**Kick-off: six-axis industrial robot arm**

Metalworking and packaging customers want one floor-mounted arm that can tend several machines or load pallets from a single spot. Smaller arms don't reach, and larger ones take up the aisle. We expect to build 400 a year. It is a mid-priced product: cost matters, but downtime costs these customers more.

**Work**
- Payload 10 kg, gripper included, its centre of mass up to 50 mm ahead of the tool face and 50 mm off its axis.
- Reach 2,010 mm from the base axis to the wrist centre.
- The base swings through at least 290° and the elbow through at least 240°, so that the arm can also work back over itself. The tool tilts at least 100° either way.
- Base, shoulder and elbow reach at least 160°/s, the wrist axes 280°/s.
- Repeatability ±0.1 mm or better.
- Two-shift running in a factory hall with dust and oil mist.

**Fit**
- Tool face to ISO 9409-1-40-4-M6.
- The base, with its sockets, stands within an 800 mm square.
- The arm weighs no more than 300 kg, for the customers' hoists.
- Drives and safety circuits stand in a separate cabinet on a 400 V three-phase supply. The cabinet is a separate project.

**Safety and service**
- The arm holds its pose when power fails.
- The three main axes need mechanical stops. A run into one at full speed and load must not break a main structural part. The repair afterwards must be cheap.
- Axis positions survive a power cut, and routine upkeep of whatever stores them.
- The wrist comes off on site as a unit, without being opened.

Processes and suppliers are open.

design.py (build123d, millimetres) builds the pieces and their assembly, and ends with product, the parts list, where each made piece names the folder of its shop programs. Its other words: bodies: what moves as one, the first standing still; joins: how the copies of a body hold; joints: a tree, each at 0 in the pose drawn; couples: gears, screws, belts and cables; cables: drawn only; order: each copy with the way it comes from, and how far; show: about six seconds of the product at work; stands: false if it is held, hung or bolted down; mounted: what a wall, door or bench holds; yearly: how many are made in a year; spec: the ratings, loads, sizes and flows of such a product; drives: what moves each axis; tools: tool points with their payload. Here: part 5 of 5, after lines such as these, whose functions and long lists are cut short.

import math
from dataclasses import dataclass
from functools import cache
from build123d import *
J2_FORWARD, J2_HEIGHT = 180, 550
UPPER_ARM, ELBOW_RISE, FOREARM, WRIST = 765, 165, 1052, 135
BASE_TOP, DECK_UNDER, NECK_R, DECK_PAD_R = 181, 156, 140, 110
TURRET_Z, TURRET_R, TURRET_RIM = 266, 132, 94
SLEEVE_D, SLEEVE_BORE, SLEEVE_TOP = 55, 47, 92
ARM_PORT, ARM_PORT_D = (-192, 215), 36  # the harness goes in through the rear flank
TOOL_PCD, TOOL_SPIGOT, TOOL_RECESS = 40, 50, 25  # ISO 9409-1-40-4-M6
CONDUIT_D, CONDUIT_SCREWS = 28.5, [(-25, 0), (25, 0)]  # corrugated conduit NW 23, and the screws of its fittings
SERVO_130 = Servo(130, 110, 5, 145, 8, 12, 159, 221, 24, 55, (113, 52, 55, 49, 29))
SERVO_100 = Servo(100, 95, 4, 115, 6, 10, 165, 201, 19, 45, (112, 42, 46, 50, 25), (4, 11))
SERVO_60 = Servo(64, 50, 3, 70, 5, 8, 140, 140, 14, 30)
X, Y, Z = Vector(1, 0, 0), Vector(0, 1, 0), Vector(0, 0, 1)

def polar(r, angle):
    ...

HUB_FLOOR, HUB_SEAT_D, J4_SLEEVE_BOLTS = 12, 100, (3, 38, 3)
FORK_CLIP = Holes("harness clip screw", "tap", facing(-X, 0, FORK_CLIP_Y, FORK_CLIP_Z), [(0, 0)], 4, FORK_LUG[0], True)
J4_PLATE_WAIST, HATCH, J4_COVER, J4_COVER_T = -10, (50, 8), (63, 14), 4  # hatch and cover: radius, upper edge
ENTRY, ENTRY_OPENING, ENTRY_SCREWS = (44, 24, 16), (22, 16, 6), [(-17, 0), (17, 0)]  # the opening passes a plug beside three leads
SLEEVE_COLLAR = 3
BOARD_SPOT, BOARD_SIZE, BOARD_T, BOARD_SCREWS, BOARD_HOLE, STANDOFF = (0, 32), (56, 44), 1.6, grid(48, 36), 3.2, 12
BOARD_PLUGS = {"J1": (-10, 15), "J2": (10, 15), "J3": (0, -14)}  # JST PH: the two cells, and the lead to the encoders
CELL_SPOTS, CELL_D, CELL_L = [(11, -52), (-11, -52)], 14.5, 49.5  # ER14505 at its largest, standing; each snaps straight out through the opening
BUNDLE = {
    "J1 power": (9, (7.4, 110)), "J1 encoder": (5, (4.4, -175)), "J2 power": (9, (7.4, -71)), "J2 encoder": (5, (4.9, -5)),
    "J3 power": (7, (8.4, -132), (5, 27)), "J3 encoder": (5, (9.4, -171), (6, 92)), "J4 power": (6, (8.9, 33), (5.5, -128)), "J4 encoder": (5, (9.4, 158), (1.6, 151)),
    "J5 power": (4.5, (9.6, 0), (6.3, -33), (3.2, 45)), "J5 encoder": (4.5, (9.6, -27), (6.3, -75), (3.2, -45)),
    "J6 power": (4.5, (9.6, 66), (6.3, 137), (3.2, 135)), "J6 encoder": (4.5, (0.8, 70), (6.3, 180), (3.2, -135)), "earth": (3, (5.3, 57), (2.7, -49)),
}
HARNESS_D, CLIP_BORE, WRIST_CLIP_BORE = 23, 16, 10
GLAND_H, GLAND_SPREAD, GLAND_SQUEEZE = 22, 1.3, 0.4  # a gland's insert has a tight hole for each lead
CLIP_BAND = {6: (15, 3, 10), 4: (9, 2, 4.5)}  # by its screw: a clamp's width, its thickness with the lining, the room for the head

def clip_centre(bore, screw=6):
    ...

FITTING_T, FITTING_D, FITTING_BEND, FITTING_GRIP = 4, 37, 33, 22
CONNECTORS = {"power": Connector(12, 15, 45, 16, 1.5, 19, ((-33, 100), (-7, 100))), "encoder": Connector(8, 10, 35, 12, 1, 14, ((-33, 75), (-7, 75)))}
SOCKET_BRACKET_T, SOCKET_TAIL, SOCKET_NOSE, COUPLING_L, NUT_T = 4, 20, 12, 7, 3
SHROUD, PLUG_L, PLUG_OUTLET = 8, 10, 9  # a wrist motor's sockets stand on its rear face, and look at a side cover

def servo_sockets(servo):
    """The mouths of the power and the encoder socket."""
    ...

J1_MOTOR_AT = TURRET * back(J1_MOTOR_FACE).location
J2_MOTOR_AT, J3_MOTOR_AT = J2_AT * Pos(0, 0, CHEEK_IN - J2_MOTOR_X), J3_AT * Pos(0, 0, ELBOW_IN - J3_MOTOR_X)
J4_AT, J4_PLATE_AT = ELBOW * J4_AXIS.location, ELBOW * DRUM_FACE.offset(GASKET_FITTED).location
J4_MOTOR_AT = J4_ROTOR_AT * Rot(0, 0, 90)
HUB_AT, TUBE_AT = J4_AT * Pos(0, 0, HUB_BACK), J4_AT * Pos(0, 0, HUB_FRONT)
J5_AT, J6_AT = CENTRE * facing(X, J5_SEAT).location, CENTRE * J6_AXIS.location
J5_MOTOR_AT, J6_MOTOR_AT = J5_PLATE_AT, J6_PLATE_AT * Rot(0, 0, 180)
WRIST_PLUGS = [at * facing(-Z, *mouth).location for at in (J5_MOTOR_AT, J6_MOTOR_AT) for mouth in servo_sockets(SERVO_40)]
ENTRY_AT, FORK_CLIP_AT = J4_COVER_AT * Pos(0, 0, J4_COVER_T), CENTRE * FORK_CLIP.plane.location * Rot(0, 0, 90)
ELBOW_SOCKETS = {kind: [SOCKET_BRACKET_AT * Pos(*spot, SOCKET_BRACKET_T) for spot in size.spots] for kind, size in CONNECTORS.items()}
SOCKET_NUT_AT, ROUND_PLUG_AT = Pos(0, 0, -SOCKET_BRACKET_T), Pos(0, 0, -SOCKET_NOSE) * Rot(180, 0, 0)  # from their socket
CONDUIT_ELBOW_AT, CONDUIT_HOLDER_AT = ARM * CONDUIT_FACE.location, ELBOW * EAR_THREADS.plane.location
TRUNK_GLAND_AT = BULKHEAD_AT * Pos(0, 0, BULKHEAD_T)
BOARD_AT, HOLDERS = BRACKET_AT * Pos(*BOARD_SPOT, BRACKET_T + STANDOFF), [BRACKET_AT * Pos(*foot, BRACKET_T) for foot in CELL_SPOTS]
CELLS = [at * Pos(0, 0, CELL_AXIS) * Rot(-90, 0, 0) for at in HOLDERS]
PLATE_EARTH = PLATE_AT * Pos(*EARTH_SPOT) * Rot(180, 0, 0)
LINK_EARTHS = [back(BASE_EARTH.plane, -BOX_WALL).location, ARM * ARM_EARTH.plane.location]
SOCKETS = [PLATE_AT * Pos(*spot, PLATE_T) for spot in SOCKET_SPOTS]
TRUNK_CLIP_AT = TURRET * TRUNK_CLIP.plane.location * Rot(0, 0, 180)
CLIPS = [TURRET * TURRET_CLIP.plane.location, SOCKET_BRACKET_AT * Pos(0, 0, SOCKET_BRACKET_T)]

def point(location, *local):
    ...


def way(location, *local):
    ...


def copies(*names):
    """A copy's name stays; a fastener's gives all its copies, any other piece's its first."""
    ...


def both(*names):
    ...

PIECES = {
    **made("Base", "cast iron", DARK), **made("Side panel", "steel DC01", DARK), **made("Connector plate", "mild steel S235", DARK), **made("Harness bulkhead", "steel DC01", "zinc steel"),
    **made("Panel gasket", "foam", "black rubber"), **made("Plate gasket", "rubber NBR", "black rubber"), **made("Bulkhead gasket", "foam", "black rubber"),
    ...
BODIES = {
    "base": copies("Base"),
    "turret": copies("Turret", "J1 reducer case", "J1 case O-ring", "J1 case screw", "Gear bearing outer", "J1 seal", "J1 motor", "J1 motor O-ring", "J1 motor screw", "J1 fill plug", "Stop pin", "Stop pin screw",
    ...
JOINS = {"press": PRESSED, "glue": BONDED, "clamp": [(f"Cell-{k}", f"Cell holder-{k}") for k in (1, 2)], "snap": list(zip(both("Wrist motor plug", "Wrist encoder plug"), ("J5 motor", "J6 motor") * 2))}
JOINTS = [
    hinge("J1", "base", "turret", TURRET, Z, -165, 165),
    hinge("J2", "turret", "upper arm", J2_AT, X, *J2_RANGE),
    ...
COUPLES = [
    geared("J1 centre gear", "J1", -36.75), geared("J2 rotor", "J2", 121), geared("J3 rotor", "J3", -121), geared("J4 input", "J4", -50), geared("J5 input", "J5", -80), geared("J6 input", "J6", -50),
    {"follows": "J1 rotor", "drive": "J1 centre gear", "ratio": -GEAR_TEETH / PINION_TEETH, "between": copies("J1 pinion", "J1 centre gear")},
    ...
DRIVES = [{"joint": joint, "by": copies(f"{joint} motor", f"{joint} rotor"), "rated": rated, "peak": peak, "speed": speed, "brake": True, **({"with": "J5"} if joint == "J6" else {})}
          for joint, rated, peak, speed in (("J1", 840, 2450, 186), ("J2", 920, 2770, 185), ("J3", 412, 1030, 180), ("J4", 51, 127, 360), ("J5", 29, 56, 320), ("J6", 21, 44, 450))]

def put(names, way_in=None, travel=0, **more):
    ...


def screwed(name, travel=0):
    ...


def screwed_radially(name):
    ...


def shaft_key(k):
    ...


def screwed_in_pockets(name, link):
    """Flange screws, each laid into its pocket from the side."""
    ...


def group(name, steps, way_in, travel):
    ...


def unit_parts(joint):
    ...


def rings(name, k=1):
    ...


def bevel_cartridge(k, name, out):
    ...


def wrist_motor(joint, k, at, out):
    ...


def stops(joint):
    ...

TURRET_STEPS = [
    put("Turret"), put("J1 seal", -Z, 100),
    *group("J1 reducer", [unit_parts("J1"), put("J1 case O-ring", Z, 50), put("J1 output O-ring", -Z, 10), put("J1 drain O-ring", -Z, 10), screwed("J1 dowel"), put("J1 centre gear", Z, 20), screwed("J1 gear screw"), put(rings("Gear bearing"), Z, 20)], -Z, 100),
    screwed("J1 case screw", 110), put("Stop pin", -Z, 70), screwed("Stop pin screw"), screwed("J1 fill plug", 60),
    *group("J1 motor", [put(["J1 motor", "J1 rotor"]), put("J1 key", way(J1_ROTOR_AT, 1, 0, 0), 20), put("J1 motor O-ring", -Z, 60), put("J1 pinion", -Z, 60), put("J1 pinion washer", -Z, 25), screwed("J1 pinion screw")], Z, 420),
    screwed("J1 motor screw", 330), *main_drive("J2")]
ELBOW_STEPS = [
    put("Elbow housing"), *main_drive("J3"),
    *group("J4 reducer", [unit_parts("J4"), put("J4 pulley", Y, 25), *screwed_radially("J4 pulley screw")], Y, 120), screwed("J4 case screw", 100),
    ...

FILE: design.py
WRIST_STEPS = [
    put("Wrist fork"), *group("head", [put("Head"), *screwed_radially("Head plug")], -Y, 130),
    *group("J5 reducer", [unit_parts("J5"), shaft_key(5), put("Wrist pulley-1", -X, 20), put("End washer-3", -X, 15), screwed("J5 pulley screw")], -X, 70), screwed("J5 case screw", 60), screwed("J5 output screw", 160), put(rings("Head bearing"), X, 35),
    *group("cross cartridge", [*bevel_cartridge(1, "Cross", X), put("Wrist pulley-2", X, 20), put("End washer-1", X, 15), screwed("J6 pulley screw")], X, 100), screwed("Cross cartridge screw", 45),
    *group("front cartridge", bevel_cartridge(2, "Front", -Y), -Y, 80), screwed("Front cartridge screw", 40),
    {**unit_parts("J6"), "from": list(-Y), "travel": 30}, screwed("J6 case screw", 65), put("End washer-2", -Y, 45), screwed("J6 input screw", 55),
    screwed("Cap dowel", 60), *group("cap", [put("Head cap"), put("J6 seal", -Y, 15)], -Y, 55), screwed("Cap screw", 60), put("J6 output O-ring", -Y, 10), put("Tool flange", -Y, 20), screwed("Tool flange screw"),
    {"put": ["Fork clip-1"], "path": [[0, 0, -20], [-120, 0, 0]]}, screwed("Fork clip screw", 120),
    *wrist_motor("J5", 1, J5_MOTOR_AT, -X), *wrist_motor("J6", 2, J6_MOTOR_AT, X), put("J5 belt", in_place="wound"), put("J6 belt", in_place="wound"),
    put("Cover gasket-1", -X, 15), put("Wrist cover-1", -X, 15), screwed("Left cover screw"), put("Cover gasket-2", X, 15), put("Wrist cover-2", X, 15), screwed("Right cover screw")]
BATTERY_STEPS = [
    put("Battery bracket"), put([f"Standoff-{k}" for k in (1, 2, 3, 4)], -X, 20), screwed("Standoff screw", 45), put("Battery board", -X, 20), screwed("Board screw"),
    put(["Cell holder-1", "Cell holder-2"], -X, 25), screwed("Holder screw", 25)]
PLATE_STEPS = [
    put("Connector plate"), *group("battery", BATTERY_STEPS, -Y, 30), screwed("Bracket screw", 110),
    put(["Power socket", "Signal socket"], Y, 30), screwed("Socket screw", 45), put("Plate earth lug", -Y, 25), screwed("Plate earth screw")]
SOCKET_STEPS = [put("Socket bracket"), put(both("Elbow power socket", "Elbow encoder socket"), Y, 20), put(both("Elbow power nut", "Elbow encoder nut"), -Y, 15)]
# The wrist is built with its own four leads in it. As it goes on, a draw wire takes their plugs back through tubes, sleeve and J4 belt, and out of the hatch.
ORDER = [
    put("Base"), put("J1 buffer-1", X, 30), put("J1 buffer-2", -X, 30), screwed("J1 drain plug"),
    *group("turret", TURRET_STEPS, Z, 80), screwed("J1 output screw", 220), put("J1 sleeve", -Z, 380), screwed("J1 sleeve screw", 190),
    *group("upper arm", [put("Upper arm"), *stops("J2"), *stops("J3")], -X, 120),
    screwed("J2 output screw", 200), *group("elbow", ELBOW_STEPS, X, 60), screwed("J3 output screw", 180), screwed("J2 outlet plug", 200), screwed("J3 outlet plug", 180),
    screwed("Tube dowel"), put("Extension tube", -Y, 30), *screwed_in_pockets("Tube screw", TUBE_AT), screwed("Fork dowel"),
    *group("wrist", WRIST_STEPS, -Y, 40), *screwed_in_pockets("Fork screw", TUBE_AT),
    put("J4 cover gasket", Y, 160), put("J4 cover", Y, 160), screwed("J4 cover screw"), put("Cable entry", Y, 160), screwed("Entry screw"),
    *group("socket bracket", SOCKET_STEPS, Y, 40), screwed("Socket bracket screw"), put("Harness clip-2", Y, 40), screwed("Elbow clip screw"), put(both("Elbow encoder plug", "Elbow power plug"), -Y, 15),
    put("Conduit holder", X, 50), screwed("Conduit holder screw"), put("Conduit elbow", X, 50), screwed("Conduit elbow screw"),
    put("Arm grommet", Y, 40), put("Link earth lug-2", Y, 20), put("Link earth screw-2", way(LINK_EARTHS[1]), 25),
    put("Harness clip-1", Y, 60), screwed("Turret clip screw", 60), put("Trunk clip", Z, 200), screwed("Trunk clip screw", 30), put("Link earth lug-1", -X, 260), put("Link earth screw-1", -X, 260),
    put("Bulkhead gasket", Y, 180), *group("bulkhead", [put("Harness bulkhead"), put("Trunk gland", Y, 20), put("Gland nut", -Y, 15)], Y, 180), screwed("Bulkhead screw", 180),
    put("Plate gasket", Y, 20), *group("connector plate", PLATE_STEPS, Y, 110), screwed("Connector plate screw"),
    put(["Cell-1", "Cell-2"], -X, 70), put("Panel gasket", -X, 20), put("Side panel", -X, 20), screwed("Side panel screw")]

# ---------------------------------------------------------------- harness
# The mains breaker, the drives with their overcurrent trips, the fused 24 V supply and the two-channel stop circuit stand in the cabinet; the stop cuts the drives and lets the brakes fall.
# Rail               source                           by                 current, rated / peak      reaches
# J1, J2 motor       cabinet drives 1 and 2, 400 V    power socket       7.5 / 22 A each            power lead 4 x 1.5 + 2 x 0.5 mm2, two 16 A contacts a phase
# J3 motor           cabinet drive 3, 400 V           power socket       4.2 / 13 A                 power lead 4 x 0.75 + 2 x 0.35
# J4 motor           cabinet drive 4, 200 V           power socket       2.8 / 8.4 A                power lead 4 x 0.5 + 2 x 0.25
# J5, J6 motor       cabinet drives 5 and 6, 200 V    power socket       1.4 / 4.5 A each           power lead 4 x 0.25 + 2 x 0.14, parted at the elbow by an M12 connector
# six brakes         each drive's brake output, 24 V  power socket       0.3 to 0.9 A each          the small pair in each power lead
# six encoders       each drive's encoder input, 5 V  signal socket      0.1 A each                 encoder lead, three screened pairs; J5's and J6's parted at the elbow by an M8 connector
# encoder memory     two cells, 3.6 V                 battery board      0.1 mA each                a fuse and a diode for each cell; to the signal socket, then a pair in each encoder lead
# earth              cabinet                          power socket                                  a screw each on connector plate, base and upper arm; turret, elbow and forearm by their motors' earth cores
LOW_PORT_X, LOW_PORT_Z = ARM_PORT[0], J2_HEIGHT + ARM_PORT[1]
TRUNK_GRIP, (TURRET_GRIP, ELBOW_GRIP) = point(TRUNK_CLIP_AT, *clip_centre(HARNESS_D)), (point(at, *clip_centre(CLIP_BORE)) for at in CLIPS)
# The trunk's leads are torsion cable for 360 degrees a metre: they twist with J1 between the gland and the trunk clip.
IN_GLAND = [("base", point(TRUNK_GLAND_AT, 0, 0, z), -Y) for z in (GLAND_H + 2, -12)]
UP_J1 = [("base", (0, 80, 94), -Y), ("base", (0, 0, DECK_UNDER - 8), Z), ("base", (0, 0, TURRET_Z + SLEEVE_TOP), Z), ("turret", TRUNK_GRIP, Z)]
# The free loop at J2 is 617 long, in a braided sleeve; the ends of the range take 514.
OVER_J2 = [("turret", (0, -42, 615), (-0.2, -0.55, 1)), ("turret", TURRET_GRIP, Z), ("turret", (-15, 10, 830), (0.1, 1, 0.8)), ("turret", (-30, 125, 850), (-0.7, 0.5, -0.5)), ("upper arm", (-120, 30, 780), (-0.6, -1, -0.2)),
           ("upper arm", (LOW_PORT_X, -95, LOW_PORT_Z), -Y)]
UP_THE_ARM = [("upper arm", (LOW_PORT_X, -135, LOW_PORT_Z), -Y), ("upper arm", (LOW_PORT_X - 4, -172, LOW_PORT_Z + 45), Z), *(("upper arm", point(CONDUIT_ELBOW_AT, 0, 0, z), X) for z in (-12, FITTING_T))]
# At J3 the leads run in 740 of corrugated polyurethane conduit, good for R60, that is locked at both ends. It rises beside the forearm's path, and meets the elbow on the side away from the forearm, with which it swings:
# from -190 to 80 degrees it stays 40 or more from elbow and forearm, and bends no tighter than R64.
CONDUIT = [*(("upper arm", point(CONDUIT_ELBOW_AT, 0, FITTING_BEND + y, FITTING_T + FITTING_BEND), Z) for y in (0, FITTING_GRIP)),
           ("upper arm", (-124, -118, 1016), (-0.45, 0.55, 0.7)), ("upper arm", (-188, -58, 1064), (-0.6, 0.75, 0.3)), ("upper arm", (-222, 29, 1082), (0, 1, 0.15)), ("upper arm", (-152, 124, 1106), (0.95, 0.2, 0.25)),
           ("elbow", (-66, 95, 1136), (0.65, -0.7, 0.35)), ("elbow", (-28, 11, 1176), (0.1, -0.85, 0.5)),
           *(("elbow", point(CONDUIT_HOLDER_AT, 0, side * FITTING_GRIP / 2, FITTING_D / 2), way(CONDUIT_HOLDER_AT, 0, -1, 0)) for side in (1, -1))]
OVER_J3 = [*CONDUIT, *(("elbow", Vector(ELBOW_GRIP) + Z * side * CLIP_BAND[6][0] / 2, Z) for side in (-1, 1))]
# The wrist's leads are torsion cable for 180 degrees a metre, in a braided sleeve that is set to a loose coil. Only the cable entry and the fork's clip grip them, 1160 of lead apart: J4 twists them by 160 degrees a metre.
# For a new J4 belt, or to take the wrist off, their plugs are unscrewed at the elbow and the entry and the J4 cover taken off; meanwhile the encoders' own capacitors keep the count.
COIL_R, COIL_PITCH, COIL_TURNS, COIL_FROM = 17, 90, 6.25, 200
COIL = [("forearm", point(J4_AT, *polar(COIL_R, 90 * k), COIL_FROM + COIL_PITCH * k / 4), way(J4_AT, *polar(2 * math.pi * COIL_R, 90 * k + 90), COIL_PITCH)) for k in range(round(4 * COIL_TURNS) + 1)]
IN_ENTRY = [("elbow", point(ENTRY_AT, 0, 0, z), -Y) for z in (ENTRY[2] + 2, -J4_COVER_T)]
FORK_GRIP = Vector(point(FORK_CLIP_AT, *clip_centre(WRIST_CLIP_BORE, FORK_CLIP.d)))
THROUGH_J4 = [("forearm", point(HUB_AT, 0, 0, HUB_FLOOR + SLEEVE_COLLAR), -Y), *COIL, ("forearm", FORK_GRIP + (-2, 55, -8), (0, -1, 0.25)), *(("forearm", FORK_GRIP + Y * side * CLIP_BAND[4][0] / 2, -Y) for side in (1, -1))]
MOTORS = {"J1": ("turret", J1_MOTOR_AT, SERVO_130), "J2": ("turret", J2_MOTOR_AT, SERVO_130), "J3": ("elbow", J3_MOTOR_AT, SERVO_100), "J4": ("elbow", J4_MOTOR_AT, SERVO_60)}
TO_ELBOW = OVER_J2 + UP_THE_ARM + OVER_J3
# the leads' own ways from the bundle to their sockets
BRANCHES = {
    "J1 power": [((22, -5, 612), (0.4, 0.5, 1)), ((110, 110, 650), (1, 1, 0)), ((192, 192, 540), -Z)],
    "J1 encoder": [((4, -8, 600), (0.2, 0.4, 1)), ((90, 100, 630), (1, 1, 0)), ((146, 146, 575), -Z)],
    "J2 power": [((20, -36, 598), (0.6, -0.1, 1)), ((95, -55, 620), (1, -0.3, -0.3)), ((175, -85, 470), (0.1, -0.1, -1)), ((196, -140, 398), -Y)],
    "J2 encoder": [((24, -28, 602), (0.6, 0, 1)), ((100, -42, 630), (1, -0.3, -0.3)), ((225, -90, 490), (0.1, -0.1, -1)), ((252, -150, 455), -Y)],
    "J3 power": [((35, -68, 1398), (1, 0, -0.1)), ((115, -100, 1240), (0.1, -0.1, -1)), ((132, -144, 1180), -Y)],
    "J3 encoder": [((35, -75, 1400), (1, 0, -0.1)), ((170, -105, 1275), (0.2, -0.1, -1)), ((195, -152, 1232), -Y)],
    "J4 power": [((35, -60, 1404), (1, 0, 0.4)), ((76, -92, 1445), (0.2, -0.8, 0.6)), ((82, -153, 1496), Z)],
    "J4 encoder": [((35, -54, 1408), (1, 0.1, 0.5)), ((76, -70, 1460), (0.2, -0.5, 0.8)), ((78, -97, 1502), Z)],
}
TURN_R = 20  # of a wrist lead


def strand(*runs):
    """A lead's points along runs of (trunk, its place in that bundle); a bundle does not twist."""
    points, across, heading = [], X, -Y
    for trunk, place in runs:
        for body, at, onward in trunk:
            onward = Vector(onward).normalized()
            across = (across - (heading + onward) * (across.dot(onward) / (1 + heading.dot(onward)))).normalized()
            u, v = polar(*place)
            points.append([body, [round(c, 2) for c in Vector(at) + across * u + onward.cross(across) * v], [round(c, 3) for c in onward]])
            heading = onward
    return points


def in_harness(name, onward):
    """From the bulkhead up through J1, and on along the arm's bundle if the lead has a place in it."""
    _, (r, angle), *further = BUNDLE[name]
    return strand((IN_GLAND, (GLAND_SPREAD * r, angle)), (UP_J1, (r, angle)), *((onward, place) for place in further[:1]))


def cable(d, finish, through, body=None, own=()):
    return {"d": d, "finish": finish, "through": [*through, *([body, list(p), list(Vector(v).normalized())] for p, v in own)]}


def wrist_socket(name):
    joint, kind = name.split()
    return ELBOW_SOCKETS[kind][joint == "J6"]


def lead(k, name):
    """From the base to its motor, or to its socket on the elbow."""
    joint, kind = name.split()
    through = [["base", point(SOCKETS[kind == "encoder"], 0, 11 * (k // 2) - 27.5, -16), list(-Y)], *in_harness(name, TO_ELBOW)]
    if joint in MOTORS:
        body, at, servo = MOTORS[joint]
        own = [*BRANCHES[name], (point(at, *servo_sockets(servo)[kind == "encoder"]), way(at, 0, 1, 0))]
    else:
        tail = Vector(point(wrist_socket(name), 0, 0, SOCKET_TAIL))
        body, own = "elbow", [(tail + (-4, TURN_R + 3, -TURN_R - 3), (0.3, 0, 1)), (tail, -Y)]
    return cable(BUNDLE[name][0], "black rubber", through, body, own)


def wrist_lead(name, plug_at):
    """From its plug on the elbow through J4 to the fork's clip, over the motors, and down into its motor's plug. The 100 or so that are free beyond the clip can't reach a belt."""
    (d, *_, (r, angle)), kind = BUNDLE[name], name.split()[1]
    start = point(wrist_socket(name) * ROUND_PLUG_AT, 0, 0, CONNECTORS[kind].plug - COUPLING_L)
    end, out = Vector(point(plug_at, 0, PLUG_OUTLET, PLUG_L / 2)), Vector(way(plug_at))
    if end.Y < FORK_GRIP.Y - TURN_R:
        over = [(end + (-TURN_R - 2, 2, TURN_R + 7), (1, -0.25, -0.25))]
    else:
        over = [(FORK_GRIP + (-TURN_R - 3, -TURN_R - 7, 1), out), (end + (2, -11, TURN_R + 2), (-0.1, 0.95, -0.5))]
    through = [["elbow", start, list(-Y)], *strand((IN_ENTRY, (GLAND_SPREAD * r, angle)), (THROUGH_J4, (r, angle)))]
    return cable(d, {"power": "orange plastic", "encoder": "grey plastic"}[kind], through, "forearm", [*over, (end, -Z)])


def wire(d, finish, *ends):
    return {"d": d, "finish": finish, "through": [["base", at, heading] for at, heading in ends]}


CABLES = [
    *(lead(k, name) for k, name in enumerate(BUNDLE) if name != "earth"),
    *(wrist_lead(name, at) for name, at in zip(("J5 power", "J5 encoder", "J6 power", "J6 encoder"), WRIST_PLUGS)),
    cable(CONDUIT_D, "black plastic", strand((CONDUIT, (0, 0)))),
    *(wire(2.4, "red plastic", (point(at, 0, 0, CELL_L + 1), list(Z)), (point(at, 0, -8, CELL_L + 9), list(-X)), (point(BOARD_AT, BOARD_PLUGS[plug][0], -8, 21), list(Z)), (point(BOARD_AT, *BOARD_PLUGS[plug], BOARD_T + 6), list(X)))
      for at, plug in zip(CELLS, ("J2", "J1"))),
    wire(4, "grey plastic", (point(BOARD_AT, *BOARD_PLUGS["J3"], BOARD_T + 6), list(-X)), ([-115, 275, 125], list(-Y)), ([-76, 240, 132], list(X)), (point(SOCKETS[1], 9, 32, -16), list(Y))),
    wire(3, "green plastic", (point(SOCKETS[0], 9, -33, -16), list(-Y)), (point(PLATE_EARTH, 0, 0, 5), list(Y))),
    wire(3, "green plastic", (point(SOCKETS[0], -9, -33, -16), list(-Y)), (point(LINK_EARTHS[0], 0, 0, 6), list(X))),
    {"d": 3, "finish": "green plastic", "through": [["base", point(SOCKETS[0], 9, -22, -16), list(-Y)], *in_harness("earth", OVER_J2[:-1]), ["upper arm", point(LINK_EARTHS[1], 0, 0, 6), list(-Y)]]},
]

product = {
    "name": "Six-axis industrial robot arm, 10 kg, 2010 mm",
    "yearly": 400,
    "pieces": PIECES,
    "bodies": BODIES,
    "joins": [[*copies(part, seat), kind] for kind, pairs in JOINS.items() for part, seat in pairs],
    "joints": JOINTS,
    "couples": COUPLES,
    "drives": DRIVES,
    "tools": [{"on": "Tool flange-1", "at": point(J6_AT, 0, 0, WRIST), "payload_kg": 10}],
    "cables": CABLES,
    "order": ORDER,
    "show": [
        {"move": {"J1": -70, "J2": 42, "J3": 8, "J5": 40}, "seconds": 1.4},
        {"move": {"J2": 10, "J3": -15, "J5": 95}, "seconds": 0.8},
        {"move": {"J1": 100, "J4": 90, "J5": -50, "J6": 180}, "seconds": 1.6},
        {"move": {"J2": 45, "J3": -5, "J4": 0, "J5": 50, "J6": 360}, "seconds": 1.1},
        {"move": {"J1": 0, "J2": 0, "J3": 0, "J5": 0, "J6": 0}, "seconds": 1.4},
    ],
    "stands": False,
    "mounted": ["Base-1"],
    "spec": {"grams": 241000, "volts": 400, "mates": [["Tool flange-1", f"PCD {TOOL_PCD}"]], "loads": [{"on": "Tool flange-1", "newtons": 100, "way": [0, 0, -1]}]},  # the wrist's drives give 200 V
}
